Small manufacturers fasten many small screws by hand, and dealers ask us, a specialist maker, for one machine that does it. The product is a six-axis robot arm with an automatic screwdriver for socket head screws, sold and serviced as a unit. The customer's own feeder blows the screws in through a hose that pushes onto an 8 mm tube.

The arm stands on the floor plate of a work cell, in dust and light oil mist, and is wiped down daily. Apart from the screw hose, no cable or hose may hang outside between foot and tool, where it would catch on fixtures. Customers also want two 4 mm air lines and one M12 signal socket on the forearm for devices of their own. Dealers' fitters work with hand keys and must be able to take the screwdriver off whole. The arm must hold its position when power fails, and meet ISO 10218-1.

It is a premium product: cost matters, but less than accuracy and uptime. We expect to sell 150 a year.

The cell's plate has four M10 threads on a 156 mm square, and two 8 mm pins, 168 mm apart and 52 mm in front of the square's centre. The tool face follows ISO 9409-1-31.5-4-M5.

| Target | Value |
|---|---|
| Payload at the tool face, tool included | 7 kg |
| Reach, shoulder to wrist centre | 905 mm |
| Mass with screwdriver | 50 kg at most |
| Speed of every axis | 220°/s at least |
| Turn about the upright axis | 300° at least |
| Return to a taught point | within 0.05 mm |
| Screws | M3x6 to M3x12, tightened to 1.2 N m |
| Foot with its sockets, unplugged | 250 × 300 mm at most |
| Supply | 200 V, 2 kW |
| Enclosure of the arm | IP54 |

**Design reasoning**

## What reach and accuracy ask of the joints

I split the reach into an upper arm of 445 mm and a forearm of 460 mm. The tool face lies 80 mm beyond the wrist centre, so the payload alone asks 7 × 9.81 × 0.985 = 68 N m of the shoulder. With the arm's own weight I estimate 171 N m, still to be measured.

At 905 mm, 0.05 mm is 11 seconds of arc. A planetary gear with one minute of backlash would let the wrist move 0.26 mm. I therefore use strain wave gears on all six axes.

## Keeping the cables inside

| Choice | Taken | What loses |
|---|---|---|
| Drives of J1 to J4 | Hollow reducer, motor beside it on a toothed belt | Motor in line: at J2, 57 mm of reducer and 128 mm of motor block the axis, and the cables must go outside |
| Upper arm | On one side of the turret | An arm on both sides: a second casting and a bearing to align. J2's own bearing allows 580 N m, against J1's peak of 304 |
| Way to the tool | Hollow J6 with a slip ring | A loop of cable round the wrist, which the brief forbids |

A 24 mm harness passes the 31 mm bores at J1 and J2. At J3 what is left of it nearly fills a 23 mm bore, so its twist there has to be tested. By J4 it has thinned to 14 mm, in a 15 mm bore. Acetal tubes keep it off the spinning shafts.

The one-sided arm twists about its length. A 5 mm web closes its section to a cell of about 30 × 85 mm. J1's peak then gives 304,000 / (2 × 2,550 × 5) = 12 MPa, and more beside the web's three 30 mm windows.

## Torque, axis by axis

Motor torque is taken through belt and gear at 65%. For J4 and J5 the load lies on the bit's line, 151 mm from J5; for J6 it lies 70 mm off the axis.

| Axis | Steady need, N m | Motor gives | Rated / peak | Brake holds |
|---|---|---|---|---|
| J1 | none | 1.9 × 100 × 0.65 = 124 | 118 / 304 | 190 |
| J2 | 171 (estimate) | 2.4 × 125 × 0.65 = 195 | 178 / 433 | 400 |
| J3 | 68 (estimate) | 1.3 × 100 × 0.65 = 85 | 82 / 178 | 150 |
| J4 | 10.4 | 0.32 × 80 × 0.65 = 16.6 | 16.6 / 49 | 32 |
| J5 | 10.4 | 16.6 | 16.6 / 43 | 32 |
| J6 | 4.8 | 0.25 × 50 × 0.65 = 8.1 | 7 / 23 | 15 |

J2 is the slowest axis. At 6,000 rpm its motor would give 288°/s, and I rate it at 252. Its belt pulls 433 / 100 / 0.65 / 0.0318 = 209 N at peak, and its teeth bear 290 N.

## A gear for an 11 mm ear

The wrist turns in a fork whose ears are 11 mm thick. A hollow unit of size 20 is 44 mm long and 93 mm across, which is too much there. I build J5 round a flat component set, 70 × 14 mm, with its motor across the forearm.

Such a set has no output bearing. A 6809 on the right and a 6806 on the left carry the wrist and keep the gear's cup true to its ring. Their outer rings are pressed into the wrist, and their sleeves have close pilots.

## Feeding a screw past the bit

The bit has to leave the way free while a screw arrives. A carriage on a miniature rail draws it back 50 mm, to 31.5 mm above the point where the feed channel meets its line. At full stroke the bit stands 5.5 mm out of the jaws.

The channel is 6.4 mm wide. An M3x6 is 9 mm long with its head, so it cannot turn over in there. The jaws' funnel is wider at its mouth, so the last step has to be tested. Two sprung jaws hold the screw until the bit pushes its head through.

A 24 V servo with a torque sensor turns the spindle at up to 1.5 N m, and a smaller one without that sensor drives the lead screw. Five slip rings of 2 A each way carry the supply, which peaks at an estimated 5.8 A.

## Ends of travel

J1, J2 and J3 have steel stops 1.5° past their ranges. Each finger is 12 × 16 mm, of C45 with a yield of about 350 MPa, in a rubber jacket. It bends fully at 350 × 576 / 7 = 29 kN at J2 and J3. At J1 only the top 6 mm meets the dog, so the lever is 10 mm and the figure 20 kN. For the castings I take 30 kN at all three.

In a crash at full speed the finger is meant to bend, and the block is changed. Its foot sits in a close pocket of the casting. At 29 kN the end bears 29,000 / (20 × 12) = 121 MPa over its whole width, but the 10 mm flat between the corner radii touches first, at twice that. The casting yields at about 170 MPa, so the pocket would bed in. That stays open: a foot 28 mm wide, with an 18 mm flat, would bring it to 134 MPa.

## Pieces at 150 a year

Milling the links from solid would cut away most of the block, and die-casting tools would not pay at this number. Sand castings suit it: they need draft, cores with a way out for the sand, and milled seats.

| Pieces | Material | Process |
|---|---|---|
| Base, turret, upper arm, elbow, forearm, wrist | aluminium A356, T6 | sand cast, milled, painted |
| Turret, arm, elbow and forearm covers | PC-ABS | injection moulded, painted |
| Wrist cover, board hood | PA12 | nylon powder printing |
| Tool cap | resin | resin printing |
| Motor brackets, tool frame, carriage, foot and head plates | aluminium 6061-T6 | milled |
| Reducer pulleys of J1 to J4, J5 input cap, root cap, J6 adapter, tool mount, nose | aluminium 6061-T6 | turned; pulleys from toothed stock |
| Sleeves of J5, tool flange, spindle | 42CrMo4 | turned |
| Cable tubes | acetal | turned |
| Panels, floor plate, battery bracket, harness post | steel DC01 | laser cut; the last two bent |
| Stop blocks; turret dog | C45; 42CrMo4 | milled |
| Tool sleeve | aluminium 5052-H32 | laser cut, rolled |
| Jaws | tool steel O1 | turned, milled, hardened at the tip |
| Gaskets | EPDM foam | laser cut |

Motors, reducers, belts, bearings, rail, slip ring and connectors are bought. The covers' moulds are a large outlay at this number. I accept them for the screw seats and collars, which formed sheet would not give.

## Assembly and the dealer's bench

Each hollow reducer goes into its link from outside, with its pulley. The motors of J1 to J3 get bracket and belt on the bench and go in through the cover's opening. J4's bracket is fixed and its motor slides, because the J3 drive hides the bracket's feet.

Base, arm and forearm are then screwed to the reducers' outputs. The wrist follows, then the J6 drive as one unit, the harness, the covers and last the screwdriver.

The screwdriver comes off whole after five sleeve screws, one plug and three M4 screws. Cable loops let the rear panel be drawn out by 45 mm to reach the backup cells. For a belt of J1 to J4, the cables that pass it are first unplugged and drawn back.

## Against the brief

| Target | Verdict |
|---|---|
| 7 kg | To be tested: J2 needs an estimated 171 of its 178 N m |
| 905 mm | Met: 445 + 460 |
| 50 kg | Estimated at 42 kg; to be weighed |
| 220°/s | Met: 252 at J2, the slowest |
| 300° | Met: 340° |
| 0.05 mm | Open: 0.15 mm of play in the teeth at each of J1's two pulleys lets the wrist move 2 × 0.15 / 31.8 / 80 × 905 = 0.107 mm, so the pulleys need grooves without play; then to be tested |
| M3x6 to M3x12, 1.2 N m | Torque met: 1.5 N m peak; feeding to be tested |
| 250 × 300 mm | Met: 212 × 270 over the sockets |
| 200 V, 2 kW | To be tested: the six axis motors' ratings add up to 2,050 W, but they are not all loaded at once; the hardest cycle's draw is to be worked out |
| IP54 | To be tested: gaskets, lip seals and sealant, which isn't in the model yet |
| ISO 10218-1 | To be tested, the stops above all; the energy their fingers take and the controller's safety functions come first, on paper |
| Foot | Bolts met: 11 mm holes on 156 mm. Both 8 mm pin holes are round and can bind, so one must become a slot |
| Tool face; outlets; hose; no cable outside; screwdriver off whole | Met: four M5 on 31.5 mm; two air fittings, one M12; 8 mm tube; slip ring in J6; eight screws and a plug |
| Holding when power fails | To be tested: the brakes give at least 2.2 times the estimated need |
| Cost | Not costed |
| Uptime | Not shown: the life of belts, harness and slip ring has to be worked out |

The weak spots that remain:
- J2 has 4% in hand for holding 7 kg at full reach, and 1% if the load is centred on the bit's line, 71 mm further out. The parts have to be weighed; above 178 N m, J2 needs a larger reducer.
- The plays round the J5 gear can add up to an estimated 0.03 mm, the most that such a set allows. Their tolerances have to be summed before release, and tightened if they pass it.
- Deeply recessed holes need a longer nosepiece, and screws longer than M3x12 need another one.
- The bit does not hold the screw by magnetism, so the jaws must come down close to the work. When the tool points upward, the air has to stay on.

design.py (build123d, millimetres) builds the pieces and their assembly, and ends with product, the parts list, where each made piece names the folder of its shop programs. Its other words: bodies: what moves as one, the first standing still; joins: how the copies of a body hold; joints: a tree, each at 0 in the pose drawn; stops: copies that meet at the end of a range; couples: gears, screws, belts and cables; springs: their two ends; cables: drawn only; order: each copy with the way it comes from, and how far; show: about six seconds of the product at work; stands: false if it is held, hung or bolted down; mounted: what a wall, door or bench holds; yearly: how many are made in a year; spec: the ratings, loads, sizes and flows of such a product; drives: what moves each axis; tools: tool points with their payload; tolerances: datums, sizes and fits that matter, by piece. Part 1 of 5:

FILE: design.py
"""Six-axis arm, 905 mm reach and 7 kg payload, with a blow-fed screwdriver for socket head screws M3x6 to M3x12."""

import functools
import math
from bisect import bisect
from collections import defaultdict, namedtuple
from itertools import accumulate

from build123d import *


# ---------------------------------------------------------------- axes and pose
SHOULDER_Z = 275  # J2 above the floor
UPPER_ARM = 445  # J2 to J3
FOREARM = 460  # J3 to the wrist centre
FLANGE = 80  # wrist centre to the tool flange
BIT_AXIS = 71  # tool flange to the bit
LEAN, BEND = 21, 137  # the upper arm leans back, the forearm is bent forward from it
PITCH = BEND - LEAN - 90  # the forearm points down by this, and the wrist levels the flange
J1_RANGE, J2_RANGE, J3_RANGE, J4_RANGE, J5_RANGE, J6_RANGE = 170, 135, 155, 270, 120, 360  # each way from straight
OVERTRAVEL = 1.5  # from the end of a range to its hard stop

TURRET_AT = Pos(0, 0, SHOULDER_Z)
ARM_AT = TURRET_AT * Rot(-LEAN, 0, 0)
ELBOW_AT = ARM_AT * Pos(0, 0, UPPER_ARM) * Rot(BEND - 90, 0, 0)
FOREARM_AT = ELBOW_AT * Pos(0, -FOREARM, 0)
WRIST_AT = FOREARM_AT * Rot(-PITCH, 0, 0)
TOOL_AT = WRIST_AT * Pos(0, -FLANGE - BIT_AXIS, 0)

# ---------------------------------------------------------------- threads and fits
THREAD_PITCH = {2: 0.4, 3: 0.5, 4: 0.7, 5: 0.8, 6: 1, 8: 1.25}
CLEAR = {2: 2.4, 3: 3.4, 4: 4.5, 5: 5.5, 6: 6.6, 10: 11}  # clearance holes
HEAD = {2: (3.8, 1.5), 3: (5.5, 2.5), 4: (7, 3), 5: (8.5, 4), 6: (10, 5)}  # ISO 4762: across the head, and its key
WASHER = {3: (3.2, 7, 0.5), 4: (4.3, 9, 0.8), 5: (5.3, 10, 1)}  # ISO 7089: bore, outside, thickness
PLAY, TIGHT, LEAD_IN, GLUE = 0.03, 0.09, 0.5, 0.05  # off a pilot, on a pressed spigot, the chamfer of each, and round what is bonded
EDGE_BREAK = 0.3  # the square edge round each milled face of a casting is broken by this, which is not drawn
DOWEL_FIT, RING_FIT = 0.02, 0.015  # off the hole of a pressed dowel, and off the seat of a bearing's outer ring (N7)
Taps = namedtuple("Taps", "on points m depth")  # tapped holes that go down from a plane
Dowels = namedtuple("Dowels", "on points d depth")  # pins that are pressed into a plane, this deep
DOWEL_LENGTH = {3: 10, 4: 12, 5: 16}  # ISO 2338; the piece that they clock has an H7 hole or a slot
DIAMOND = {4: (6, 4), 5: (7, 5)}  # by the hole that it enters: the lengths of shank and head of a diamond pin, which clocks what a pilot centres
PIN_STEP, PIN_ROOM = 1, 0.3  # an output's pin has a thinner shank, so it is captive between its shoulder and the floor of its hole
TOOL_PIN_PLAY, OUTPUT_PIN_PLAY = 0.01, 0.06  # off a diamond pin's head: the tool comes back to its place, while an axis is zeroed after its screws are tight
DOWEL_SLOT = 1  # travel of a pin in a slot that points to the pilot or the other pin, so that the two cannot fight
Notch = namedtuple("Notch", "on start end depth")  # the two of a joint take one gauge key when its axis is at zero
NOTCH_W, NOTCH_DEPTH = 4, 3

# ---------------------------------------------------------------- drives
# Hollow strain wave units: the flange seats on z = 0 with the body below it, and the output looks up. Their backs are ordered tapped for the bracket.
Reducer = namedtuple("Reducer", "size flange thick circle m body depth rise bore shaft output out_circle out_count out_m input in_circle in_m feet foot_y foot_m deck tube_flange tube_end grams")
SIZE_32 = Reducer(32, 138, 11, 126, 5, 112, 32, 25, 36, 44, 97, 72, 12, 5, 54, 45, 4, (-8, 22), 42, 5, 10, 56, 26.5, (2700, 1000, 450))
SIZE_25 = Reducer(25, 107, 9, 97, 4, 86, 27, 21, 28, 34, 74, 57, 12, 4, 40, 34.5, 3, (-6, 16), 32, 4, 9, 46, 20, (1300, 480, 210))
SIZE_20 = Reducer(20, 93, 8, 83, 3, 72, 25, 19, 20, 26, 62, 42, 8, 4, 32, 26.5, 3, (-5, 14), 26, 3, 9, 35, 17, (880, 300, 130))
FLANGE_SCREWS, PULLEY_SCREWS = 12, 6
INPUT_END, INPUT_THREAD, PILOT_DEPTH = 7, 11, 3  # the input shaft's end from the reducer's back, and its threads; the output's pilot in its link

# AC servos with brake and encoder: the face is on z = 0, and the shaft, which is ordered short, points down.
Motor = namedtuple("Motor", "watts torque brake_torque square pilot circle m flange shaft reach key stator brake encoder encoder_d grams")
SERVO_750 = Motor(750, 2.4, 3.2, 80, 70, 90, 5, 8, 19, 28.5, 6, 68, 35, 25, 56, (1650, 620, 700, 90))
SERVO_600 = Motor(600, 1.9, 1.9, 60, 50, 70, 4, 8, 14, 28.5, 5, 78, 30, 22, 44, (1250, 450, 420, 70))
SERVO_400 = Motor(400, 1.3, 1.5, 60, 50, 70, 4, 8, 14, 23, 5, 58, 28, 22, 44, (850, 330, 400, 70))
SERVO_100 = Motor(100, 0.32, 0.4, 40, 30, 46, 3, 5, 8, 16, 3, 50, 26, 19, 37, (300, 100, 170, 45))
SOCKET_H = 7  # a motor's sockets stand out by this

Belt = namedtuple("Belt", "form pitch land tooth tip width teeth large small")  # land: from the pitch line to the pulley's rim; tooth and tip: a tooth's height, and its width at the tip
AT5, AT3, FLANK = ("AT5", 5, 0.6, 1.2, 2.5), ("AT3", 3, 0.2, 1.1, 1.5), 25  # ISO 17396 profiles, 50 degrees between the flanks
# low: the pulleys over the reducer's back; legs and plate: the bracket's heights; clock: where the motor's sockets look
Drive = namedtuple("Drive", "reducer ratio motor belt low legs plate clock")
J1 = Drive(SIZE_32, 80, SERVO_600, Belt(*AT5, 16, 68, 40, 32), 3.5, 24, 8, -90)  # its teeth bear 290 N at full speed; J1 pulls 184 N at most, and J2 209 N
J2 = Drive(SIZE_32, 100, SERVO_750, Belt(*AT5, 16, 64, 40, 32), 3.5, 24, 8, 180)
J3 = Drive(SIZE_25, 80, SERVO_400, Belt(*AT3, 10, 80, 50, 40), 5, 21, 7, 180)
J4 = Drive(SIZE_20, 50, SERVO_100, Belt(*AT3, 6, 61, 40, 25), 5, 18, 6, 90)
J5_BELT, J5_RATIO, J6_RATIO = Belt(*AT3, 6, 95, 25, 25), 80, 50
J3_SWING, J4_SWING = 28, 56  # the J3 motor lies this far below the elbow's rear, the J4 motor this far above its side
BACKLASH, BELT_SLOT = 0.15, 4  # of a tooth in its groove; travel for tensioning
J4_SLIDE = (-5, 1)  # the J3 drive hides the feet of the J4 bracket, so there the motor slides: in, until its pulley's flange passes the belt, and out
NUT_PLATE_T, NUT_PLATE_TAB = 3, (14, 12)  # the J4 motor's screws go into this plate, which is held by its tab until they take

# Hard stops, for a blow of 30 kN. A steel foot is sunk in a close pocket, whose end takes the blow, and two screws take its tilt.
# A jacket cushions the finger; in a crash at full speed the finger bends and takes the rest, and the block is changed.
Stop = namedtuple("Stop", "long screws high")  # the length of its foot, the pitch of its screws, and the height of its finger
STOP_BLOCK, TURRET_DOG = Stop(70, 54, 13), Stop(42, 26, 8)
STOP_WIDE, STOP_FOOT, STOP_CORNER, STOP_PLAY, STOP_SUNK, STOP_M = 20, 12, 5, 0.1, 6.5, 6  # of the foot; its play, counterbores and screws
FINGER, JACKET_H, THIN_JACKET, THICK_JACKET = (12, 16), 12, 20, 42  # along the blow and across it; the jackets' height, and their lengths along it
J1_BUFFER, J2_BUFFER, J3_BUFFER = 102, 89, 78  # the fingers from their axes

# ---------------------------------------------------------------- skins
# A row is a section across x: x, y0, y1, z0, z1, fullness above and below z = 0 (2 is an ellipse), and the degrees by which it is skewed.
WALL, COVER_WALL, DRAFT = 6.5, 3, 1.5
GASKET, GASKET_SHEET, COLLAR = 1, 1.5, {3: 6.4, 4: 8.4}  # closed-cell foam, squeezed and as cut; a cover's collars stop its screws there
SIDE, SEAM = 70, 1  # the upper arm's inner face from the arm's plane; the gap at each axis
SHOULDER_R, ELBOW_R, ARM_TOP_R, NECK_R = 75, 60, 67, 51
COVER_SEAT, COVER_DRAFT = 4, 1  # of a cover under its screw heads; of its flutes

# base
BASE_H, BASE_R, BASE_DECK = 88, 90, 48
FOOT, FOOT_H, FOOT_CORNER, FOOT_HOLES = 190, 14, 22, 156  # four M10
FOOT_DOWELS, FOOT_DOWEL_D = [(-84, -52), (84, -52)], 8  # H7, for the pins of the work cell's plate
BOX_HALF, BOX_END, BOX_H = 55, 150, 72
WING_X, WING_Y = -115, 92  # behind the foot's bolt the box widens to the left
PANEL_ON = Plane(((WING_X + BOX_HALF) / 2, BOX_END, 38), (1, 0, 0), (0, 1, 0))
PANEL, PANEL_T, PANEL_WINDOW = (166, 64), 3, (148, 50)
PANEL_TAPS = Taps(PANEL_ON, [(x, y) for x in (-78.5, 78.5) for y in (-26, 26)], 4, 9)
POWER_PLUG, SIGNAL_PLUG, USER_PLUG, AIR_PLUGS = (-44, 0), (11, -10), (42, -10), [(65, -17), (65, 0)]  # a finger passes between the plugs' rings
POWER_FLANGE, POWER_FLANGE_T, POWER_HOLES, POWER_SHELL, POWER_NOSE = 57.2, 3.2, 44.45, 48, 50.8  # MIL-DTL-5015 box receptacle, shell 32
SIGNAL_M, USER_M, AIR_M, SOCKET_FLAT = 20, 12, 9, 0.8  # their threads; the flat that keeps a keyed socket from turning
SHELF_X, SHELF_Y, SHELF, SHELF_T = 24, 22, (82, 47), 1.5  # the battery bracket's middle and underside on the panel, its shelf and sheet
SHELF_SCREWS, CELLS, BATTERY_BOARD_AT = [(-20, 13), (20, 13)], [(-16, -16.5), (-16, -34)], (26, -25)
EARTH_STUD, TERMINAL_T, TERMINAL_BARREL = (-7, 2), 0.8, (6.5, 0, 8)
BATTERY_BOARD, BOARD_T, BATTERY_BOARD_HOLES = (30, 30), 1.6, [(-11, -11), (11, 11)]
BATTERY_PLUGS, BATTERY_OUT = [(-8, 9), (-8, -1)], (9, -7)  # on the board
CELL_D, CELL_L = 14.5, 50.5
FLOOR_R, FLOOR_RIM, FLOOR_T, FLOOR_SUNK = 86, 3.5, 1.5, 5  # the plate's round, its edge from the box's outside, its sheet and its recess
FLOOR_TAPS = Taps(Plane((0, 0, FLOOR_SUNK), (1, 0, 0), (0, 0, -1)), [(-77, 0), (77, 0), (0, 77), (-104, -103), (45, -92)], 3, 8)
BASE_CLIP_TAPS = Taps(Plane((0, 0, 34), (1, 0, 0), (0, 0, -1)), [(21, -55)], 5, 10)
BASE_EARTH_TAPS = Taps(BASE_CLIP_TAPS.on, [(-34, -50)], 4, 10)
STOP_ON = Plane((0, J1_BUFFER, BASE_H - SEAM - STOP_BLOCK.high - STOP_FOOT))
STOP_BOSS = (86, 40, 18)  # solid under the pocket: long, wide, deep

# turret, about J2: the shoulder runs along x (y is up, z forward), the trunk upward (y is across, z forward)
SHOULDER_ON, TRUNK_ON = Plane.XZ, Plane((0, 0, 0), (0, 0, 1), (0, -1, 0))
SKIRT_Z, SPIGOT_D, SHOULDER_DECK = BASE_H + SEAM - SHOULDER_Z, 142, 15
J1_ON = Plane((0, 0, BASE_DECK + SIZE_32.rise - SHOULDER_Z), (0, 1, 0), (0, 0, -1))
J2_ON = Plane((SEAM - SIDE, 0, 0), (0, 0, -1), (-1, 0, 0))
TURRET_RIM = (31, -149, 75, -92, 76, 2.6, 2.7, 18)
SHOULDER = [(SEAM - SIDE, -SHOULDER_R, SHOULDER_R, -SHOULDER_R, SHOULDER_R, 2, 2, 0), (-56, -78, 75, -75, 75, 2, 2, 0), (-38, -104, 75, -78, 75, 2.2, 2.2, 3),
            (-6, -136, 75, -86, 76, 2.5, 2.5, 11), TURRET_RIM]
TRUNK = [(SKIRT_Z, -90, 90, -124, 90, 2, 2, 0), (-170, -89, 88, -126, 89, 2, 2.1, 0), (-153, -78, 77, -127, 82, 2.05, 2.3, 0), (-135, -68, 66, -127, 73, 2.15, 2.7, 0),
         (-113, -63, 62, -127, 68, 2.3, 3, 0), (-75, -58, 57, -126, 62, 2.3, 3.1, 0), (-35, -50, 50, -123, 54, 2.3, 3, 0), (-2, -41, 41, -116, 44, 2.2, 2.7, 0),
         (15, -30, 30, -100, 36, 2.1, 2.3, 0), (27, -18, 18, -56, 24, 2, 2, 0)]  # its back, round the J1 motor
DOG = [(SKIRT_Z, -35, 35, -20, 118, 6, 2, 0), (-170, -34, 34, -20, 117, 6, 2, 0), (-156, -28, 28, -20, 110, 4, 2, 0), (-144, -16, 16, -20, 66, 3, 2, 0)]  # holds the dog of J1
DOG_SCREW_X, DOG_SCREW_L = -14, 6  # a set screw in its front pushes the dog against the back of the pocket
BELT_PLUG_ON = Plane((-23, -75, -28), (1, 0, 0), (0, -1, 0))  # a plugged hole in the shoulder's front, through which the tension of the J2 belt is gauged
BOSS_AT, BOSS_R = (-83, 0, -165), 17  # on the skirt's side
TURRET_BLENDS = [(18, 0.32, 0.66), (7, 0.06, 0.94), (5, 0, 1)]  # of shoulder, dog and boss into the trunk: width, and from and to along the crease
J2_LUG_R, J3_LUG_R = J2_BUFFER + FINGER[1] / 2, 85  # the lugs that the stop blocks meet; that of J3 ends short of the J4 seam
TURRET_RUN, ANCHOR_ALONG, ANCHOR_BRIDGE = (48, 54, -122.5), 45, 9  # where the harness rises beside the J1 motor; its anchor's screw and bridge on the way there
TURRET_CAP = [(46, -142, 69, -91, 75, 2.6, 2.7, 18), (80, -124, 43, -83, 67, 2.7, 2.8, 18), (110, -107, 20, -67, 56, 2.7, 2.8, 17),
              (128, -97, 6, -52, 45, 2.6, 2.6, 16), (138, -85, -8, -36, 32, 2.4, 2.4, 15), (142, -68, -26, -18, 16, 2.1, 2.1, 15)]
TURRET_SCREWS = [(65, 8), (-19, 66), (-122, 47), (-122, -57), (12, -78), (54, -52)]  # in the rim's y and z

# upper arm, about J2
ARM_RIM_X, ARM_SLOPE, ARM_WAIST, ARM_WALL = -144, 3.3, 54, 6
WEB_X, WEB, BULKHEAD, WEB_FILLET = -106, 5, 5, 3  # a web closes the section against torsion, between two bulkheads, which reach this far past the stops' pockets
ARM_SIDE = [(0, 3, 0), (0.35, 0.8, 0), (0.7, 0.3, 4), (1, 0.3, 14)]  # share of the way from the rim to the inner face; inset at the ends, and more at the waist
ARM_FLATS = 148  # across two flats on the shoulder, where the vise holds it
ARM_CAP = [(GASKET, 3), (9, 5.5), (16, 11), (20, 18), (22, 28)]  # height over the rim, and inset
ARM_RIM_ON = Plane((ARM_RIM_X, 0, 0), (0, -1, 0), (-1, 0, math.tan(math.radians(ARM_SLOPE))))
ARM_SCREWS = [(side * y, z) for side in (-1, 1) for y, z in ((36, -52), (60, 22), (44, 170), (44, 335), (42, 481))]
WEB_WINDOWS, WEB_WINDOW_D = (150, 228, 306), 30  # the core of the closed section hangs in them, and its sand leaves by them
J2_OUT_ON = Plane((J2_ON.origin.X - SIZE_32.rise, 0, 0), (0, 0, -1), (-1, 0, 0))
J3_OUT_ON = Plane((J2_ON.origin.X - SIZE_25.rise, 0, UPPER_ARM), (0, 0, -1), (-1, 0, 0))
ARM_INNER_ON, ARM_STOPS = Plane((-SIDE, 0, 0), (0, 1, 0), (1, 0, 0)), [(0, J2_BUFFER), (0, UPPER_ARM - J3_BUFFER)]
ARM_STOPS_ON = [Plane(at) for at in (Location(ARM_INNER_ON) * Pos(*p, -STOP_FOOT) for p in ARM_STOPS)]
CLIP_TAPS = Taps(Plane((WEB_X - 1, 0, 0), (0, -1, 0), (-1, 0, 0)), ARM_STOPS, 5, 10)
CLIP_D, CLIP_BAND, CLIP_REACH, CLIP_FOOT, CLIP_SEAT = 24, 2, 21, 1.6, 26
ARM_EARTH = (26.5, 0)  # on the J2 deck

# elbow, about J3: the drum runs along x, the neck along the forearm
NECK_ON = Plane((0, 0, 0), (0, 1, 0), (0, 0, 1))
J4_SEAM, ELBOW_DECK, ELBOW_WALL, NECK_BLEND = 86, 13, 5.5, (11, 0.1, 0.9)
J3_ON = Plane((SEAM - SIDE, 0, 0), (0, math.cos(math.radians(J3_SWING)), -math.sin(math.radians(J3_SWING))), (-1, 0, 0))
J4_ON = Plane((0, -J4_SEAM, 0), (math.cos(math.radians(J4_SWING)), 0, math.sin(math.radians(J4_SWING))), (0, -1, 0))
ELBOW_RIM = (40, -69, 104, -88, 91, 2.4, 2.5, 24)
DRUM = [(SEAM - SIDE, -ELBOW_R, ELBOW_R, -ELBOW_R, ELBOW_R, 2, 2, 0), (-57, -60, 65, -62, 61, 2, 2, 0), (-40, -62, 90, -71, 67, 2.1, 2.3, 4), (-12, -65, 102, -83, 79, 2.3, 2.5, 13),
        (16, -68, 104, -87, 88, 2.4, 2.5, 20), ELBOW_RIM]
NECK = [(-J4_SEAM, -NECK_R, NECK_R, -NECK_R, NECK_R, 2, 2, 0), (-75, -55, 52, -52, 56, 2, 2, 0), (-57, -63, 53, -55, 70, 2.2, 2, 0), (-24, -62, 46, -54, 74, 2.2, 2, 0)]
ELBOW_CAP = [(68, -56, 108, -85, 88, 2.4, 2.5, 21), (96, -43, 108, -80, 83, 2.4, 2.5, 15), (108, -32, 102, -73, 75, 2.3, 2.4, 12),
             (115, -14, 86, -55, 57, 2.2, 2.2, 10), (118, 12, 60, -26, 28, 2, 2, 10)]
ELBOW_SCREWS = [(-42, 58), (-59, -24), (-10, -75), (74, -62), (94, 14), (40, 79)]  # in the rim's y and z

# forearm, about the wrist centre
CHEEK_X, FORK_X, FORK_ROOT, FOREARM_WALL = 46, 35, 75, 5  # the covers' faces, the inside of the fork, its root from J5
EAR_R, CHEEK_END, CHEEK_HALF, CHEEK_CORNER = 42, 274, 48, 27
TUBE_END = FOREARM - J4_SEAM - SEAM
TUBE = [(FORK_ROOT - 4, -40, 40, -48, 48, 4, 4, 0), (150, -41, 41, -52, 52, 4, 4, 0), (235, -42, 42, -53, 53, 3.4, 3.4, 0), (280, -44, 44, -53, 53, 2.6, 2.6, 0),
        (330, -50, 50, -51, 51, 2.05, 2.05, 0), (TUBE_END, -NECK_R, NECK_R, -NECK_R, NECK_R, 2, 2, 0)]
CHEEK_CAP = [(GASKET, 0), (8, 1.5), (15, 7), (20, 15)]  # height over the cheek, and inset
CHEEK_ON = [Plane((CHEEK_X, 0, 0), (0, 1, 0), (1, 0, 0)), Plane((-CHEEK_X, 0, 0), (0, 1, 0), (-1, 0, 0))]
CHEEK_SCREWS = [(y, side * z) for side in (-1, 1) for y, z in ((28, 36), (136, 38), (250, 38))]
CHEEK_WINDOW = (83, 240, 24)  # from, to, half its height
J4_OUT_ON = Plane((0, FOREARM - J4_SEAM - SIZE_20.rise, 0), (1, 0, 0), (0, -1, 0))
ROOT_WALL, ROOT_HOLE, ROOT_SEAT, ROOT_PULLER = 8, 51, 6, 6  # the J4 screws and their key pass straight through it, and its cap has a thread for a puller
OUTLET_ON, OUTLET, OUTLET_T, OUTLET_WINDOW, OUTLET_PAD = Plane((0, 158, 49)), (56, 116), 2, (44, 92), 9.5
OUTLET_TAPS = Taps(OUTLET_ON, [(x, y) for x in (-20, 20) for y in (-52, 52)], 3, 7)
OUTLET_AIR, OUTLET_SOCKET, OUTLET_BLANK = [(-10, 24), (-10, 7)], (-10, -20), (12, -16)
FOREARM_BUNDLE, FIN, FIN_EYE = 14, (6, 16), 7  # the harness there; a fin to which something is tied, and its eye below its top
HARNESS_FIN, LINK_FIN = (0, 228, -FOREARM_BUNDLE / 2), (16, 172, -13)  # their tops; the J4 screws and their key pass beside them
LINK_TAPS = Taps(CHEEK_ON[1], [(FORK_ROOT + 1, 0)], 4, 8)  # for the anchor of the tool cable's connector
# J5 is built round a flat cup component set of size 20, 70 across and 14 long
J5_SPLINE, J5_SPLINE_Z, J5_CIRCLE, J5_SCREWS = 70, (-4, 2), 62, 12
J5_CUP_BOSS, J5_CUP_BOSS_T, J5_OUT_CIRCLE, J5_OUT_HOLES = 32, 2, 24, 9
J5_CAM_Z, J5_CAM_BORE, J5_CAM_CIRCLE = (-3.5, 1.7), 20, 26
J5_FLANGE, J5_THICK = 74, 5  # the input cap on the right, and the support sleeve on the left
J5_SEAT, J5_COUNTERBORE, J5_GROOVE, J5_BOSS = 56, 6, 10, 34  # the bearing sleeve's seat in the ear, under the spline's; the wrist's groove for its bearing, round the cup's seat
J5_PLATE, J5_PLATE_SCREWS = 4, [(x, y) for x in (-8, 8) for y in (-30, 30)]
Bearing = namedtuple("Bearing", "bore outside width")
J5_BEARING, SUPPORT_BEARING, INPUT_BEARING = Bearing(45, 58, 7), Bearing(30, 42, 7), Bearing(8, 16, 5)  # 6809, 6806 and 688, all sealed on both sides
SLEEVE_SEAT, SLEEVE_BORE, SUPPORT_SUNK, END_FLOAT = 40, 24, 0.5, 0.1  # the support sleeve; its bearing below the wrist's face; the play between two bearings that locate
SLEEVE_FIT, JOURNAL_FIT = 0.01, 0.02  # off the pilots (h6) and the bonded journals (g6) of both sleeves, which keep the cup true to its circular spline

# wrist, about its centre; the flange looks to -y
WRIST_R, WRIST_HALF, WRIST_NOSE_R, WRIST_FRONT, WRIST_BACK, WRIST_TAIL = 40, FORK_X - SEAM, 32, 43, 42, 67
WRIST_BORE, WRIST_SEAT, WRIST_ACCESS, ACCESS_DEPTH = 42, 46, 38, 24
J6_ON = Plane((0, -WRIST_FRONT, 0), (1, 0, 0), (0, -1, 0))
TAIL_ON = Plane((0, WRIST_BACK, 0), (1, 0, 0), (0, 1, 0))
J6_CIRCLE, J6_ADAPTER, J6_HOUSING, J6_OUTPUT, J6_SPIGOT = 56, 5, 21, 42, 3  # flat unit, size 17
J5_SIZE, J6_SIZE, TEETH_R = 20, 17, 1.27  # the radius of a strain wave gear's teeth, for each unit of its size
J6_MOTOR_D, J6_MOTOR, J6_PILOT, J6_MOTOR_CIRCLE, J6_SHAFT, J6_BORE = 40, (40, 18, 14), 22, 31, 12, 8.5  # stator, brake, encoder
LEAD_TUBE_D, LEAD_TUBE_BORE, SLIP_RING_D, SLIP_RING_L = 7, 5.5, 12.5, 20
LEAD_TUBE_LIP, LEAD_TUBE_GAP, LEAD_TUBE_CONE = 1, 1, 20  # the flange's lip on which it seats; from its other end to the slip ring's stator; its lead-in for the seal, in degrees
ROTOR_STUB, SLEEVE_D, SLEEVE_L = 5, 6, 6  # a silicone sleeve on the rotor's stub grips in the lead tube, so that the two pull apart
SLIP_RING_SCREWS, SLIP_RING_SUNK, SLIP_RING_FLANGE = [(-9, 0), (9, 0)], 6, 2  # on the encoder's back
J6_SOCKETS, J6_SOCKET, J6_LUG = [(5, -12), (5, 12)], (11, 6), (3, 11, 14)  # power and encoder, on its back too, beside the lug to which the cables are tied
J6_SHAFT_SEAL, J6_TUBE_SEAL, J6_O_RING = 5, (11, 2), 46  # the grease is shut in: width of the shaft's seal, outside and width of the tube's, the ring on the adapter
ISO_RIM, ISO_CIRCLE, ISO_RECESS, ISO_PIN, FLANGE_T = 40, 31.5, 20, 5, 9  # ISO 9409-1-31.5-4-M5
FLANGE_SCREW_ANGLES, FLANGE_PIN_ANGLE, FLANGE_PIN = (75, 105, 165, 195, 255, 285), 22.5, 4  # the screws and the diamond pin toward the reducer

# ---------------------------------------------------------------- screwdriver, about its bit, at the flange's height
TOOL_R, SLEEVE_T, TOOL_LOW, TOOL_HIGH = 29, 1.5, -46, 127
FRAME_FACE, FRAME_BACK, FRAME_HEEL, HEEL_TOP, HEEL_SLOPE_TOP, FRAME_TOP = 36, 44, 56, 55, 70, 110
MOUNT_D, MOUNT_CIRCLE, MOUNT_PILOT, MOUNT_BORE = 56, 46, 20, 14
MOUNT_BOSS, MOUNT_WEB, PLUG_TURN = 32, 2.5, 255  # the mount's pilot goes on through the frame, and carries the tool's socket; where the plug's leg points
FOOT_PLATE_T, FOOT_LIP, HEAD_PLATE_T = 5, 14, 8
CAP_STEP, CAP_TOP, CAP_TOP_R, CAP_BACK, HOOD_BACK, HOOD_HALF = 147, 202, 25, 18, 34, 25
NOSE_D, NOSE_NECK, NOSE_END, NOSE_CIRCLE, HOLDER_SPIGOT = 42, 21, -95, 32, 14
HOLDER_R, HOLDER_END, TIP = 17, -118, -141
CHANNEL, FEED_TUBE_D, FEED_ANGLE, FEED_MEETS, FEED_SEAT, FEED_END = 6.4, 8, 24.5, -128, 22, 60  # the tube's ends along its axis, from where that meets the bit's
JAW_PIVOT, JAW_TANG, JAW_SLOT_FLOOR, JAW_SPRING_Z, JAW_OPENS = (13, -108), 8, 8.5, -101, 7
STROKE, CARRIAGE_LOW, CARRIAGE_TOP, BLOCK_Z, RAIL_LOW, RAIL_PITCH = 50, 56, 78, 92, 15, 20
LEAD_SCREW_AT, FEED_MOTOR_D, FEED_MOTOR_L, FEED_LEAD = (15.5, 20), 22, 42, 2
FEED_MOTOR_HOLES = [(5.5, -4.5), (-5.5, 4.5)]
DRIVER_D, DRIVER_L, DRIVER_CIRCLE = 28, 116, 22
TOOL_LEAD, DRIVER_OUTLET, DRIVER_TURN, DRIVER_TIE_Z = 3.5, 87, 195, 95  # the supply and the spindle servo have leads of 4 x 0.5 mm2; where the servo's leaves it, and is tied to it
BIT_HEX, BIT_L, SPINDLE_END, BIT_SOCKET = 6.35, 125, 19, 9.5  # ISO 1173 C 6.3; at full stroke the tip stands 5.5 out of the jaws
BIT_SHANK, BIT_BLADE, BLADE_L, MAGNET = 4, 3, 80, (6, 3)  # with the jaw holder off, the bit is drawn out at the front, off the magnet in its socket
TOOL_BOARD, TOOL_BOARD_HOLES, TOOL_PLUGS = (42, 44), [(0, -17), (0, 4)], (-13.2, 1.2, 14.4)  # plugs at its lower edge: spindle, supply, feed
PEG_PITCH, PEG_ROW, PEG_D = 7.5, 18.5, 1.7  # the spindle's socket stands on two pegs


# ================================================================ shapes that many pieces share
def polar(radius, degrees):
    return radius * math.cos(math.radians(degrees)), radius * math.sin(math.radians(degrees))


def circle_of(diameter, count, first=0):
    return [polar(diameter / 2, first + 360 * k / count) for k in range(count)]


def tan(degrees):
    return math.tan(math.radians(degrees))


def section(x, y0, y1, z0, z1, above, below, skew, slope):
    """The outline of one row. Both halves lean in from the parting at z = 0 by slope, the draft."""
    y, half, edges = (y0 + y1) / 2, (y1 - y0) / 2, []
    skewed = lambda p, at=x: Vector(at - tan(skew) * p.Y, p.Y, p.Z)
    for high, power in ((z1, above), (z0, below)):
        lean = min(slope * abs(high), 0.6 * half)
        turns = [k * math.pi / 200 for k in range(201)]
        rise = [abs(math.sin(t)) ** (2 / power) if 0 < k < 200 else 0 for k, t in enumerate(turns)]
        fine = [Vector(0, y + (half - lean * r * (1 - r)) * math.copysign(abs(math.cos(t)) ** (2 / power), math.cos(t)), high * r) for t, r in zip(turns, rise)]
        run = [0, *accumulate((b - a).length for a, b in zip(fine, fine[1:]))]
        spots = [(bisect(run, s := run[-1] * k / 10) - 1, s) for k in range(1, 10)]
        points = [fine[0], *(fine[i] + (fine[i + 1] - fine[i]) * ((s - run[i]) / (run[i + 1] - run[i])) for i, s in spots), fine[-1]]
        ways = [Vector(0, -lean, way * high).normalized() * (run[-1] / 10) for way in (1, -1)]
        edges.append(Edge.make_spline([skewed(p) for p in points], [skewed(w, 0) for w in ways], parameters=list(range(11)), scale=False))
    return Wire(edges)


def even(rows, count):
    """Rows at even steps, on curves that pass through the given ones and never overshoot them."""
    steps = [math.hypot(b[0] - a[0], max(abs(v - u) for u, v in zip(a[1:5], b[1:5]))) for a, b in zip(rows, rows[1:])]
    rates = [[(v - u) / h for u, v in zip(a, b)] for a, b, h in zip(rows, rows[1:], steps)]
    slopes = [rates[0], *([2 * p * q / (p + q) if p * q > 0 else 0 for p, q in zip(a, b)] for a, b in zip(rates, rates[1:])), rates[-1]]
    out = []
    for i in range(count):
        s, k = i * sum(steps) / (count - 1), 0
        while k < len(steps) - 1 and s > steps[k]:
            s, k = s - steps[k], k + 1
        t, h = s / steps[k], steps[k]
        out.append([(1 + 2 * t) * (1 - t) ** 2 * a + t * (1 - t) ** 2 * h * p + t * t * (3 - 2 * t) * b + t * t * (t - 1) * h * q for a, b, p, q in zip(rows[k], rows[k + 1], slopes[k], slopes[k + 1])])
    return out


def body(rows, on=Plane.XY, draft=DRAFT, count=14):
    """A smooth solid through rows."""
    return Solid.make_loft([on * section(*row, tan(draft)) for row in even(rows, count)])


def blend(a, b, width, start, end, count=24):
    """The round that fills the crease where two smooth bodies meet; over a part of the crease, it runs out at both ends."""
    skins = [Compound([face for face in solid.faces() if not face.is_planar]) for solid in (a, b)]
    crease = max(Wire.combine([edge for f in skins[0].faces() for g in skins[1].faces() for edge in ShapeList(f.intersect(g) or []).edges()], 0.01), key=lambda wire: wire.length)
    sections = []
    for k in range(count + 1):
        p = crease @ (start + (end - start) * k / count)
        wide = width if crease.is_closed else width * math.sqrt(math.sin(math.pi * (k + 0.3) / (count + 0.6)))
        normals = [min(skin.faces(), key=lambda face: face.distance_to(p)).normal_at(p) for skin in skins]
        feet = [skin.closest_points(p + (other - n * other.dot(n)).normalized() * wide)[0] - n * 0.3 for skin, n, other in zip(skins, normals, normals[::-1])]
        root = p + (2 * p - feet[0] - feet[1]).normalized() * 2
        sections.append(Wire([Edge.make_bezier(feet[0], p, feet[1]), Edge.make_line(feet[1], root), Edge.make_line(root, feet[0])]))
    return [Solid.make_loft(run) for run in ((sections[:count // 2 + 1], sections[count // 2:]) if crease.is_closed else [sections])]


def inset(row, wall, x=None):
    return (row[0] if x is None else x, row[1] + wall, row[2] - wall, row[3] + wall, row[4] - wall, *row[5:])


def rim_plane(row, on=Plane.XY):
    """The plane of a cover's seam; its x is the row's y, and its y the row's z."""
    return Plane(Location(on) * Location(Plane((row[0], 0, 0), (-tan(row[7]), 1, 0), (1, tan(row[7]), 0))))


def on_rim(row, points):
    return [(y / math.cos(math.radians(row[7])), z) for y, z in points]


def cap_room(rows, on=Plane.XY):
    """The inside of a domed cover."""
    x0, x1 = rows[0][0], rows[-1][0]
    return body([inset(row, COVER_WALL, x0 - 1 + (row[0] - x0) * (1 - (COVER_WALL - 1) / (x1 - x0))) for row in rows], on, 0)


def arm_outline(ends=0.0, waist=0.0):
    """The upper arm's outline in y and z, as (start, middle, end) of four arcs: a drum at each end and a hollow waist that touches both."""
    low, high, half = SHOULDER_R - ends, ARM_TOP_R - ends, ARM_WAIST - ends - waist
    a, b = low - half, high - half
    z = UPPER_ARM / 2
    for _ in range(20):  # the waist's radius, and the height of its narrowest place
        radius = (z * z + half * half - low * low) / (2 * a)
        z += (UPPER_ARM - z - math.sqrt(2 * b * radius + high * high - half * half)) / 2
    centre = Vector(half + radius, z)
    p = centre.normalized() * low
    q = Vector(0, UPPER_ARM) + (centre - Vector(0, UPPER_ARM)).normalized() * high
    return [((p.X, p.Y), (half, z), (q.X, q.Y)), ((q.X, q.Y), (0, UPPER_ARM + high), (-q.X, q.Y)), ((-q.X, q.Y), (-half, z), (-p.X, p.Y)), ((-p.X, p.Y), (0, -low), (p.X, p.Y))]


def arm_wire(ends=0.0, waist=0.0):
    return Wire([Edge.make_three_point_arc(*arc) for arc in arm_outline(ends, waist)])


def arm_plane(share, shift=0.0):
    """The plane at a share of the way from the upper arm's rim to its inner face."""
    return Plane((ARM_RIM_X + share * (-SIDE - ARM_RIM_X) + shift, 0, 0), (0, 1, 0), (1, 0, -tan(ARM_SLOPE) * (1 - share)))


def cheek_outline(by=0.0):
    """A forearm cheek in y and z: round at J5, with a bowed end toward the elbow."""
    y, z = CHEEK_END - CHEEK_CORNER - 2, CHEEK_HALF - CHEEK_CORNER
    flank = 90 + math.degrees(math.atan2(z, y) + math.asin((CHEEK_CORNER - EAR_R) / math.hypot(y, z)))
    bow = (z * z + 4) / 4  # how far the centre of the bowed end lies from the corners'
    end = math.degrees(math.asin(z / bow))
    on = lambda cy, cz, r, angle, side=1: (cy + polar(r - by, angle)[0], side * (cz + polar(r - by, angle)[1]))
    ear, corner = functools.partial(on, 0, 0, EAR_R), functools.partial(on, y, z, CHEEK_CORNER)
    return Wire([Edge.make_three_point_arc(ear(flank), ear(180), ear(flank, -1)), Edge.make_line(ear(flank, -1), corner(flank, -1)),
                 Edge.make_three_point_arc(corner(flank, -1), corner(50, -1), corner(end, -1)), Edge.make_three_point_arc(corner(end, -1), (CHEEK_END - by, 0), corner(end)),
                 Edge.make_three_point_arc(corner(end), corner(50), corner(flank)), Edge.make_line(corner(flank), ear(flank))])


def half_section(points):
    """The profile (r, z) of a round piece."""
    with BuildSketch(Plane.XZ) as profile:
        Polygon(*points, align=None)
    return profile.sketch


def round_of(points):
    with BuildPart() as solid:
        revolve(half_section(points), Axis.Z)
    return solid.part


def rod(d, low, high):
    return Solid.make_cylinder(d / 2, high - low, Plane.XY.offset(low))


def flatted(d, flat, low, high):
    """A shaft with one flat, on +x."""
    return rod(d, low, high) - Pos(flat, -d, low) * Solid.make_box(d, 2 * d, high - low)


def ring(inner, outer, low, high):
    return round_of([(inner / 2, low), (outer / 2, low), (outer / 2, high), (inner / 2, high)])


def spots(on, points):
    return [Location(on) * Pos(x, y) for x, y in points]


def drill(on, points, d, depth, above=0.0):
    """Plain holes that go down from a plane."""
    add([at * rod(d, -depth, above) for at in spots(on, points)], mode=Mode.SUBTRACT)


def tap_drill(m, depth):
    """The tap drill's diameter, and how deep it cuts to that diameter."""
    return round(m - THREAD_PITCH[m], 1), depth + math.ceil(4 * THREAD_PITCH[m]) / 2


def tap(taps):
    """Tapped holes, with the drill's point beyond the thread."""
    d, deep = tap_drill(taps.m, taps.depth)
    hole = round_of([(0, 0), (taps.m / 2, 0), (taps.m / 2, -taps.depth), (d / 2, -taps.depth), (d / 2, -deep), (0, -deep - d / 2 * tan(20))])
    add([at * hole for at in spots(taps.on, taps.points)], mode=Mode.SUBTRACT)


def dowel_seats(dowels):
    """Reamed holes for pressed pins, with the drill's point beyond."""
    r, drilled, depth = (dowels.d - DOWEL_FIT) / 2, dowels.d / 2 - 0.1, dowels.depth
    hole = round_of([(0, 0), (r, 0), (r, -depth - 0.7), (drilled, -depth - 0.7), (drilled, -depth - 1.5), (0, -depth - 1.5 - drilled * tan(20))])
    add([at * hole for at in spots(dowels.on, dowels.points)], mode=Mode.SUBTRACT)


def dowel_slot(dowels):
    """A keyway along x for the free end of a pin."""
    with BuildSketch(dowels.on) as slot:
        with Locations(dowels.points):
            SlotCenterToCenter(DOWEL_SLOT, dowels.d)
    extrude(slot.sketch, -dowels.depth - 0.5, mode=Mode.SUBTRACT)


def rim_notch(on, radius, angle, depth=NOTCH_DEPTH):
    return Notch(on, polar(radius + NOTCH_W, angle), polar(radius, angle), depth)


def notch(*notches):
    for on, start, end, depth in notches:
        with BuildSketch(on) as slot:
            SlotCenterPoint((Vector(start) + Vector(end)) / 2, end, NOTCH_W)
        extrude(slot.sketch, -depth, mode=Mode.SUBTRACT)


def seat(d, depth, top=0.0):
    """A bore with its lead-in."""
    return round_of([(0, top), (d / 2 + LEAD_IN, top), (d / 2, top - LEAD_IN), (d / 2, top - depth), (0, top - depth)])


def flipped(on, by=0.0):
    """The plane that looks the other way, at a distance above on."""
    return Plane(on.origin + on.z_dir * by, on.x_dir, -on.z_dir)


def rounded(points, radius):
    """A flat outline with its corners rounded; a corner may bring a radius of its own."""
    with BuildSketch() as outline:
        Polygon(*[p[:2] for p in points], align=None)
        for x, y, r, *_ in [(*p, radius) for p in points]:
            if r:
                fillet(outline.vertices().sort_by_distance((x, y, 0))[0], r)
    return outline.sketch


def oblong(width, height, radius, at=(0, 0)):
    with BuildSketch() as outline:
        with Locations(at):
            RectangleRounded(width, height, radius)
    return outline.sketch


def flute(point, middle, radius, low, high, draft=0.0):
    """A screw's recess in a cover: round at the screw, and open away from the middle."""
    way = math.degrees(math.atan2(point[1] - middle[1], point[0] - middle[0]))
    with BuildPart() as recess:
        with BuildSketch(Plane.XY.offset(low)):
            with Locations(Pos(*point) * Rot(0, 0, way) * Pos(15, 0)):
                SlotCenterToCenter(30, 2 * radius)
        extrude(amount=high - low, taper=-draft)
    return recess.part


def round_hole(m):
    with BuildSketch() as hole:
        Circle(CLEAR[m] / 2)
    return hole.sketch


def slotted_hole(m, travel, turn=0):
    with BuildSketch() as hole:
        SlotCenterToCenter(travel, CLEAR[m], turn)
    return hole.sketch


Cover = namedtuple("Cover", "outside inside collars holes")


def fluted(skin, room, points, middles, m, hole=None, wall=2.0):
    """A cover over z = GASKET from its skin and its room, with a fluted seat and a collar for each screw; a long cover has slots for its shrinkage."""
    radius, high = HEAD[m][0] / 2 + 1, skin.bounding_box().max.Z + 2
    outside = skin.cut(*[flute(p, c, radius, GASKET + COVER_SEAT, high, COVER_DRAFT) for p, c in zip(points, middles)])
    inside = room.cut(*[flute(p, c, radius + wall, -2, high, COVER_DRAFT) for p, c in zip(points, middles)])
    bore = Solid.extrude((hole or round_hole(m)).face(), (0, 0, GASKET + COVER_SEAT))
    return Cover(outside, inside, [Pos(*p) * rod(COLLAR[m], 0, GASKET) for p in points], [Pos(*p) * bore for p in points])


def make_cover(cover):
    with BuildPart() as shell:
        add([cover.outside, *cover.collars])
        add([cover.inside, *cover.holes], mode=Mode.SUBTRACT)
    return shell.part


def gasket_of(outer, inner, points, m, corner=1.5):
    """A flat gasket between two outlines, with an eye round each of the cover's collars."""
    eye = HEAD[m][0] / 2 + 3.5
    with BuildSketch() as opening:
        add(Face(inner))
        with Locations(*points):
            Circle(eye, mode=Mode.SUBTRACT)
        if corner:
            fillet([v for v in opening.vertices() if any(abs(math.dist((v.X, v.Y), p) - eye) < 0.01 for p in points) and inner.distance_to(v) < 0.01], corner)
    with BuildSketch() as outline:
        add(Face(outer))
        add(opening.sketch, mode=Mode.SUBTRACT)
        with Locations(*points):
            Circle(COLLAR[m] / 2 + 0.3, mode=Mode.SUBTRACT)
    return outline.sketch


def flange_taps(on, reducer):
    return Taps(on, circle_of(reducer.circle, FLANGE_SCREWS, 15), reducer.m, {5: 11, 4: 9, 3: 9.5}[reducer.m])


def output_holes(reducer):
    return circle_of(reducer.out_circle, reducer.out_count, 180 / reducer.out_count)


def flange_dowel(on, reducer):
    """It is pressed into the reducer's housing, and enters a slot in the link."""
    return Dowels(on, [(-reducer.circle / 2, 0)], reducer.m, DOWEL_LENGTH[reducer.m] / 2)


def output_dowel(on, reducer):
    """The output's face lies on the plane, and a diamond pin stands in the link above it."""
    return Dowels(flipped(on), [(-reducer.out_circle / 2, 0)], reducer.out_m - PIN_STEP, DIAMOND[reducer.out_m][0])


def deck_bore(reducer):
    return max(reducer.bore + 6, 32)


def output_seat(on, reducer, mouth):
    """Where a link takes a reducer's output, whose face lies on the plane: room for its flange, the pilot, the cable way, and the holes of screws and dowel."""
    add(flipped(on) * rod(reducer.flange + 3, PILOT_DEPTH, mouth), mode=Mode.SUBTRACT)
    add(flipped(on) * seat(reducer.output, PILOT_DEPTH, PILOT_DEPTH), mode=Mode.SUBTRACT)
    drill(flipped(on), [(0, 0)], deck_bore(reducer), reducer.deck + 3)
    drill(flipped(on), output_holes(reducer), CLEAR[reducer.out_m], reducer.deck + 3)
    drill(flipped(on), output_dowel(on, reducer).points, reducer.out_m - PIN_STEP - DOWEL_FIT, reducer.deck + 3)
    add(on * rod(spot_face(reducer), reducer.deck, reducer.deck + 3), mode=Mode.SUBTRACT)


def spot_face(reducer):
    return reducer.out_circle + HEAD[reducer.out_m][0] + 2


def lug(reach, jacket, limit, root):
    """The outline of the lug whose flanks a jacket meets squarely, just past both ends of a range; it points along x."""
    corner = lambda radius, side: polar(radius, side * (180 - limit - OVERTRAVEL - math.degrees(math.asin(jacket / 2 / radius))))
    return Face(Wire([Edge.make_line(corner(root, -1), corner(reach, -1)), Edge.make_three_point_arc(corner(reach, -1), (reach, 0), corner(reach, 1)),
                      Edge.make_line(corner(reach, 1), corner(root, 1)), Edge.make_line(corner(root, 1), corner(root, -1))]))


def stop_taps(on, stop):
    """The plane is the pocket's floor, with x along the blow."""
    return Taps(on, [(side * stop.screws / 2, 0) for side in (-1, 1)], STOP_M, 2 * STOP_M)


def stop_pocket(on, stop):
    return on * oblong(stop.long + STOP_PLAY, STOP_WIDE + STOP_PLAY, STOP_CORNER - 0.5)


def stop_seat(on, stop):
    extrude(stop_pocket(on, stop), STOP_FOOT, mode=Mode.SUBTRACT)
    tap(stop_taps(on, stop))


# ================================================================ base
J1_OUT_ON = Plane((0, 0, BASE_DECK), (0, 1, 0), (0, 0, -1))
FOOT_POINTS = [(x, y) for x in (-FOOT_HOLES / 2, FOOT_HOLES / 2) for y in (-FOOT_HOLES / 2, FOOT_HOLES / 2)]
FOOT_SPOT = 21  # spot faces for the washers
BASE_NOTCH = rim_notch(Plane.XY.offset(BASE_H), BASE_R, 180)
BOX_WIDTH = BOX_HALF - WING_X


def base_skin(top=BASE_H, end=BOX_END):
    with BuildPart() as skin:
        half = FOOT / 2  # one corner of the foot runs square into the box's wing, and leaves no wedge of sand
        extrude(rounded([(-half, -half), (half, -half), (half, half), (-half, half, 0)], FOOT_CORNER), FOOT_H + 2, taper=2 * DRAFT)
        with BuildSketch(Plane.XZ):  # the flared column
            with BuildLine():
                Polyline((BASE_R + 1, 50), (BASE_R + (BASE_H - top) / 38, top), (0, top), (0, 6), (FOOT / 2 - 1.5, 6), (FOOT / 2 - 1.5, FOOT_H + 3))
                RadiusArc((FOOT / 2 - 1.5, FOOT_H + 3), (BASE_R + 1, 50), 400)
            make_face()
        revolve(axis=Axis.Z)
        with BuildSketch():  # connector box
            with Locations((0, (end + 4 + 60) / 2)):
                Rectangle(2 * BOX_HALF + 4, end + 4 - 60)
            with Locations((PANEL_ON.origin.X, (end + 4 + WING_Y - 2) / 2)):
                Rectangle(BOX_WIDTH + 4, end + 6 - WING_Y)
        extrude(amount=BOX_H, taper=DRAFT)
    return skin.part

@functools.cache
def base_hollows():
    """The underside, the inside of the connector box and the well of the J1 reducer."""
    roof = BASE_DECK - SIZE_32.deck - 2
    with BuildPart() as below:
        revolve(half_section([(0, -9), (82, -9), (80, roof - 5), (75, roof), (0, roof)]), Axis.Z)
        extrude(Plane.XY.offset(-9) * oblong(2 * BOX_HALF - 11, 90, 8, (0, BOX_END - 52)), roof + 7, taper=DRAFT)
        extrude(Plane.XY.offset(-9) * oblong(2 * BOX_HALF - 12, 67, 8, (0, BOX_END - 41)), roof + 19, taper=DRAFT)
        extrude(Plane.XY.offset(-9) * oblong(BOX_WIDTH - 13, BOX_END - WING_Y - 13, 8, (PANEL_ON.origin.X, (BOX_END + WING_Y - 3) / 2)), BOX_H + 1, taper=DRAFT)
        extrude(STOP_ON.offset(-STOP_BOSS[2]) * oblong(*STOP_BOSS[:2], 8, (0, -2)), BOX_H, taper=-DRAFT, mode=Mode.SUBTRACT)
        for x, y in FLOOR_TAPS.points:  # bosses of the floor plate
            add(Pos(x * 1.03, -y if y < 0 else -y * 1.03) * Solid.make_cone(7, 10, BOX_H, Plane.XY.offset(1)), mode=Mode.SUBTRACT)
        for taps in (BASE_CLIP_TAPS, BASE_EARTH_TAPS):  # bosses of the harness clip and the earth screw
            add([at * Solid.make_cone(9, 8, 10, Plane.XY.offset(-8)) for at in spots(taps.on, taps.points)], mode=Mode.SUBTRACT)
    floor = BASE_DECK + PILOT_DEPTH
    return below.part, round_of([(0, floor + 2), (SIZE_32.flange / 2 - 2, floor + 2), (74, floor + 4), (80, floor + 9), (82, BASE_H + 9), (0, BASE_H + 9)])


def floor_outline(by=0.0):
    with BuildSketch() as outline:
        Circle(FLOOR_R - by)
        right, left, front, back = BOX_HALF - FLOOR_RIM - by, WING_X + FLOOR_RIM + by, -WING_Y - FLOOR_RIM - by, FLOOR_RIM + by - BOX_END
        add(rounded([(right, 0, 0), (-right, 0, 0), (-right, front, 10 + by), (left, front), (left, back), (right, back)], 10 - by))
        fillet([v for v in outline.vertices() if abs(math.hypot(v.X, v.Y) - FLOOR_R + by) < 0.01 and v.Y < -1], 10 + by)
    return outline.sketch


def make_base():
    with BuildPart() as base:
        add(base_skin())
        add(list(base_hollows()), mode=Mode.SUBTRACT)
        split(bisect_by=Plane(PANEL_ON.origin, z_dir=PANEL_ON.z_dir), keep=Keep.BOTTOM)
        output_seat(J1_OUT_ON, SIZE_32, 10)
        extrude(FLOOR_TAPS.on * floor_outline(), FLOOR_SUNK, mode=Mode.SUBTRACT)
        extrude(PANEL_ON * oblong(*PANEL_WINDOW, 7), -12, mode=Mode.SUBTRACT)
        stop_seat(STOP_ON, STOP_BLOCK)
        drill(Plane.XY.offset(FOOT_H), FOOT_POINTS, CLEAR[10], FOOT_H)
        drill(Plane.XY.offset(FOOT_H + 3), FOOT_POINTS, FOOT_SPOT, 3)
        drill(Plane.XY.offset(FOOT_H + 3), FOOT_DOWELS, FOOT_DOWEL_D, FOOT_H + 3)
        drill(BASE_CLIP_TAPS.on, BASE_CLIP_TAPS.points + BASE_EARTH_TAPS.points, CLIP_SEAT, 0, 3)
        for taps in (PANEL_TAPS, FLOOR_TAPS, BASE_CLIP_TAPS, BASE_EARTH_TAPS):
            tap(taps)
        notch(BASE_NOTCH)
    return base.part


def make_floor_plate():
    with BuildPart() as plate:
        extrude(floor_outline(0.5), FLOOR_T)
        drill(Plane.XY.offset(FLOOR_T), FLOOR_TAPS.points, CLEAR[3], FLOOR_T)
    return plate.part


POWER_POINTS = [(x, y) for x in (-POWER_HOLES / 2, POWER_HOLES / 2) for y in (-POWER_HOLES / 2, POWER_HOLES / 2)]
POWER_SCREWS, SHELF_POINTS = [(POWER_PLUG[0] + x, POWER_PLUG[1] + y) for x, y in POWER_POINTS], [(SHELF_X + x, y) for x, y in SHELF_SCREWS]
PANEL_HOLES = [([POWER_PLUG], POWER_SHELL + 0.5), (AIR_PLUGS, AIR_M + 0.2), ([*PANEL_TAPS.points, EARTH_STUD], CLEAR[4]), (SHELF_POINTS, CLEAR[3])]


def socket_hole(at, d, thick):
    """With a flat on +x."""
    return Pos(*at) * flatted(d + 0.2, d / 2 - SOCKET_FLAT + 0.1, 0, thick)


def panel_blank():
    with BuildPart() as panel:
        extrude(oblong(*PANEL, 4), PANEL_T)
        for points, d in PANEL_HOLES:
            drill(Plane.XY.offset(PANEL_T), points, d, PANEL_T)
        add([socket_hole(SIGNAL_PLUG, SIGNAL_M, PANEL_T), socket_hole(USER_PLUG, USER_M, PANEL_T)], mode=Mode.SUBTRACT)
    return panel.part


def make_connector_panel():
    with BuildPart() as panel:
        add(panel_blank())
        drill(Plane.XY.offset(PANEL_T), POWER_SCREWS, 4, PANEL_T)
    return panel.part


SHELF_LEG = 14
TIES = [(x + dx, z) for (x, z), dx in zip(CELLS, (-8, 8))]
SHELF_HOLES = [(x, z + side * (CELL_D + 1) / 2) for x, z in TIES for side in (-1, 1)] + [(BATTERY_BOARD_AT[0] + x, BATTERY_BOARD_AT[1] + y) for x, y in BATTERY_BOARD_HOLES]


def make_battery_bracket():
    """A leg against the panel, and a shelf for cells and board."""
    top = SHELF_Y - SHELF_T
    with BuildPart() as bracket:
        with BuildSketch(Plane.YZ) as profile:
            Polygon((SHELF_Y - SHELF_LEG, 0), (SHELF_Y, 0), (SHELF_Y, -SHELF[1]), (top, -SHELF[1]), (top, -SHELF_T), (SHELF_Y - SHELF_LEG, -SHELF_T), align=None)
            fillet([v for v in profile.vertices() if (v.X, v.Y) == (SHELF_Y, 0)], 2 * SHELF_T)
            fillet([v for v in profile.vertices() if abs(v.X - top) + abs(v.Y + SHELF_T) < 0.01], SHELF_T)
        extrude(amount=SHELF[0] / 2, both=True)
        drill(Plane.XY, SHELF_SCREWS, CLEAR[3], SHELF_T)
        drill(Plane((0, top, 0), (1, 0, 0), (0, -1, 0)), SHELF_HOLES, CLEAR[3], SHELF_T)
    return bracket.part


def make_battery_board():
    with BuildPart() as board:
        extrude(oblong(*BATTERY_BOARD, 2), BOARD_T)
        drill(Plane.XY.offset(BOARD_T), BATTERY_BOARD_HOLES, 3.2, BOARD_T)
    return board.part


def finger_outline():
    return oblong(*FINGER, 1.5)


def dog_outline():
    """A wedge, whose flanks meet the jacket on the base squarely; J1 lies toward -y."""
    gap = 180 - J1_RANGE - OVERTRAVEL
    half = lambda y: (J1_BUFFER + y) * tan(gap) - THIN_JACKET / 2 / math.cos(math.radians(gap))
    near, far = -FINGER[1] / 2, FINGER[1] / 2
    return rounded([(-half(near), near), (half(near), near), (half(far), far), (-half(far), far)], 1)


def make_stop(stop, finger):
    top, screws_at = Plane.XY.offset(STOP_FOOT), stop_taps(None, stop).points
    with BuildPart() as block:
        extrude(oblong(stop.long, STOP_WIDE, STOP_CORNER), STOP_FOOT)
        extrude(top * finger, stop.high)
        drill(top, screws_at, CLEAR[STOP_M], STOP_FOOT)
        drill(top, screws_at, HEAD[STOP_M][0] + 1, STOP_SUNK)
    return block.part


def jacket_outline(long):
    with BuildSketch() as outline:
        add(oblong(long, STOP_WIDE, 2))
        add(finger_outline(), mode=Mode.SUBTRACT)
    return outline.sketch


def make_jacket(long):
    with BuildPart() as jacket:
        extrude(jacket_outline(long), JACKET_H)
    return jacket.part


# ================================================================ turret
TURRET_RIM_ON = rim_plane(TURRET_RIM, SHOULDER_ON)
TURRET_TAPS = Taps(TURRET_RIM_ON, on_rim(TURRET_RIM, TURRET_SCREWS), 4, 8.5)
DOG_ON = Plane((0, -J1_BUFFER, SKIRT_Z + STOP_FOOT), (1, 0, 0), (0, 0, -1))
DOG_SCREW_ON = Plane((DOG_SCREW_X, -J1_BUFFER - STOP_WIDE / 2 - DOG_SCREW_L, SKIRT_Z + STOP_FOOT / 2), (1, 0, 0), (0, -1, 0))
TRUNK_FLOOR = SKIRT_Z + 8
KEY_WAY, KEY_WAY_SUNK = 18, 1.5  # plugged holes, through which a straight key reaches the inner screws of the J1 and J4 brackets: depth, and their plugs' below the skin
TURRET_KEY_WAYS = [Plane((-SIZE_32.foot_y, along, z)) for along, z in zip(SIZE_32.feet, (74.5, 72))]
TURRET_NOTCHES = rim_notch(J1_ON.offset(J1_ON.origin.Z - SKIRT_Z), BASE_R, -90), rim_notch(J2_ON, SHOULDER_R, -90)


def open_rim(rows, rim, on, taps):
    """Adds a room through rows that opens at a cover's seam, less the bosses of the cover's screws."""
    middle = on_rim(rim, [((rim[1] + rim[2]) / 2, 0)])[0]
    add(body(rows, on))
    extrude(Face(on * section(*rows[-1], tan(DRAFT))), 24, dir=taps.on.z_dir)
    add([taps.on * flute(point, middle, 6.5, -14, 40) for point in taps.points], mode=Mode.SUBTRACT)


@functools.cache
def turret_skin():
    trunk, limbs = body(TRUNK, TRUNK_ON, count=20), [body(SHOULDER, SHOULDER_ON), body(DOG, TRUNK_ON, count=20), Pos(BOSS_AT) * Rot(0, 90, 0) * Solid.make_sphere(BOSS_R)]
    blends = [run for limb, sizes in zip(limbs, TURRET_BLENDS) for run in blend(limb, trunk, *sizes)]
    with BuildPart() as skin:
        add([trunk, *limbs])
        add(blends)
        add(rod(SPIGOT_D, J1_ON.origin.Z, SKIRT_Z))
        extrude(J2_ON * lug(J2_LUG_R, THICK_JACKET, J2_RANGE, 60), -32)
        extrude(TURRET_RIM_ON * oblong(260, 280, 8, (-10, 0)), 30, mode=Mode.SUBTRACT)
    return skin.part


@functools.cache
def turret_room():
    with BuildPart() as room:
        add(body([inset(TRUNK[1], WALL + 2, TRUNK_FLOOR), inset(TRUNK[1], WALL + 2.5, -168), *(inset(row, WALL) for row in TRUNK[2:-2]), inset(TRUNK[-2], WALL, 9), inset(TRUNK[-1], WALL, 20)], TRUNK_ON, count=20))
        open_rim([inset(SHOULDER[1], WALL + 1, SHOULDER[0][0] + SHOULDER_DECK), inset(SHOULDER[2], WALL + 2, -34), inset(SHOULDER[3], WALL + 0.5), inset(TURRET_RIM, WALL + 1, TURRET_RIM[0] - 2)], TURRET_RIM, SHOULDER_ON, TURRET_TAPS)
    return room.part


def make_turret():
    with BuildPart() as turret:
        add(turret_skin())
        add(turret_room(), mode=Mode.SUBTRACT)
        add([J1_ON * seat(SIZE_32.body, SIZE_32.depth + 1), J2_ON * seat(SIZE_32.body, SHOULDER_DECK + 4)], mode=Mode.SUBTRACT)
        for taps in (flange_taps(J1_ON, SIZE_32), flange_taps(J2_ON, SIZE_32), TURRET_TAPS):
            tap(taps)
        stop_seat(DOG_ON, TURRET_DOG)
        for on in (J1_ON, J2_ON):
            dowel_slot(flange_dowel(on, SIZE_32))
        notch(*TURRET_NOTCHES)
        for on in (*TURRET_KEY_WAYS, BELT_PLUG_ON):
            drill(on, [(0, 0)], 8, KEY_WAY, 3)
        drill(DOG_SCREW_ON, [(0, 0)], 6, DOG_SCREW_L + 1, 2)
    return turret.part


def domed(rows, rim, taps):
    """A domed cover, laid on its rim."""
    middle, on = on_rim(rim, [((rim[1] + rim[2]) / 2, 0)]) * len(taps.points), Plane(Location(rim_plane(rim)).inverse())
    rows = [inset(rim, 0, rim[0] + GASKET / math.cos(math.radians(rim[7]))), *rows]
    return fluted(body(rows, on, 0), cap_room(rows, on), taps.points, middle, taps.m)


def turret_cover():
    return domed(TURRET_CAP, TURRET_RIM, TURRET_TAPS)


def rim_gasket(rim, taps):
    flat = lambda row: rim_plane(rim).to_local_coords(section(*row, 0))
    return gasket_of(flat(inset(rim, 0.5)), flat(inset(rim, 6)), taps.points, taps.m)


def make_turret_gasket():
    with BuildPart() as gasket:
        extrude(rim_gasket(TURRET_RIM, TURRET_TAPS), GASKET_SHEET, dir=(0, 0, 1))
    return gasket.part


# ================================================================ upper arm
ARM_COVER_TAPS = Taps(ARM_RIM_ON, ARM_SCREWS, 4, 8.5)
ARM_SEATS = ((J2_OUT_ON, SIZE_32), (J3_OUT_ON, SIZE_25))
ARM_MIDDLES = [(0, min(max(z, 0), UPPER_ARM)) for _, z in ARM_SCREWS]  # each screw's recess points away from these
J2_DECK_ON = J2_OUT_ON.offset(SIZE_32.deck)
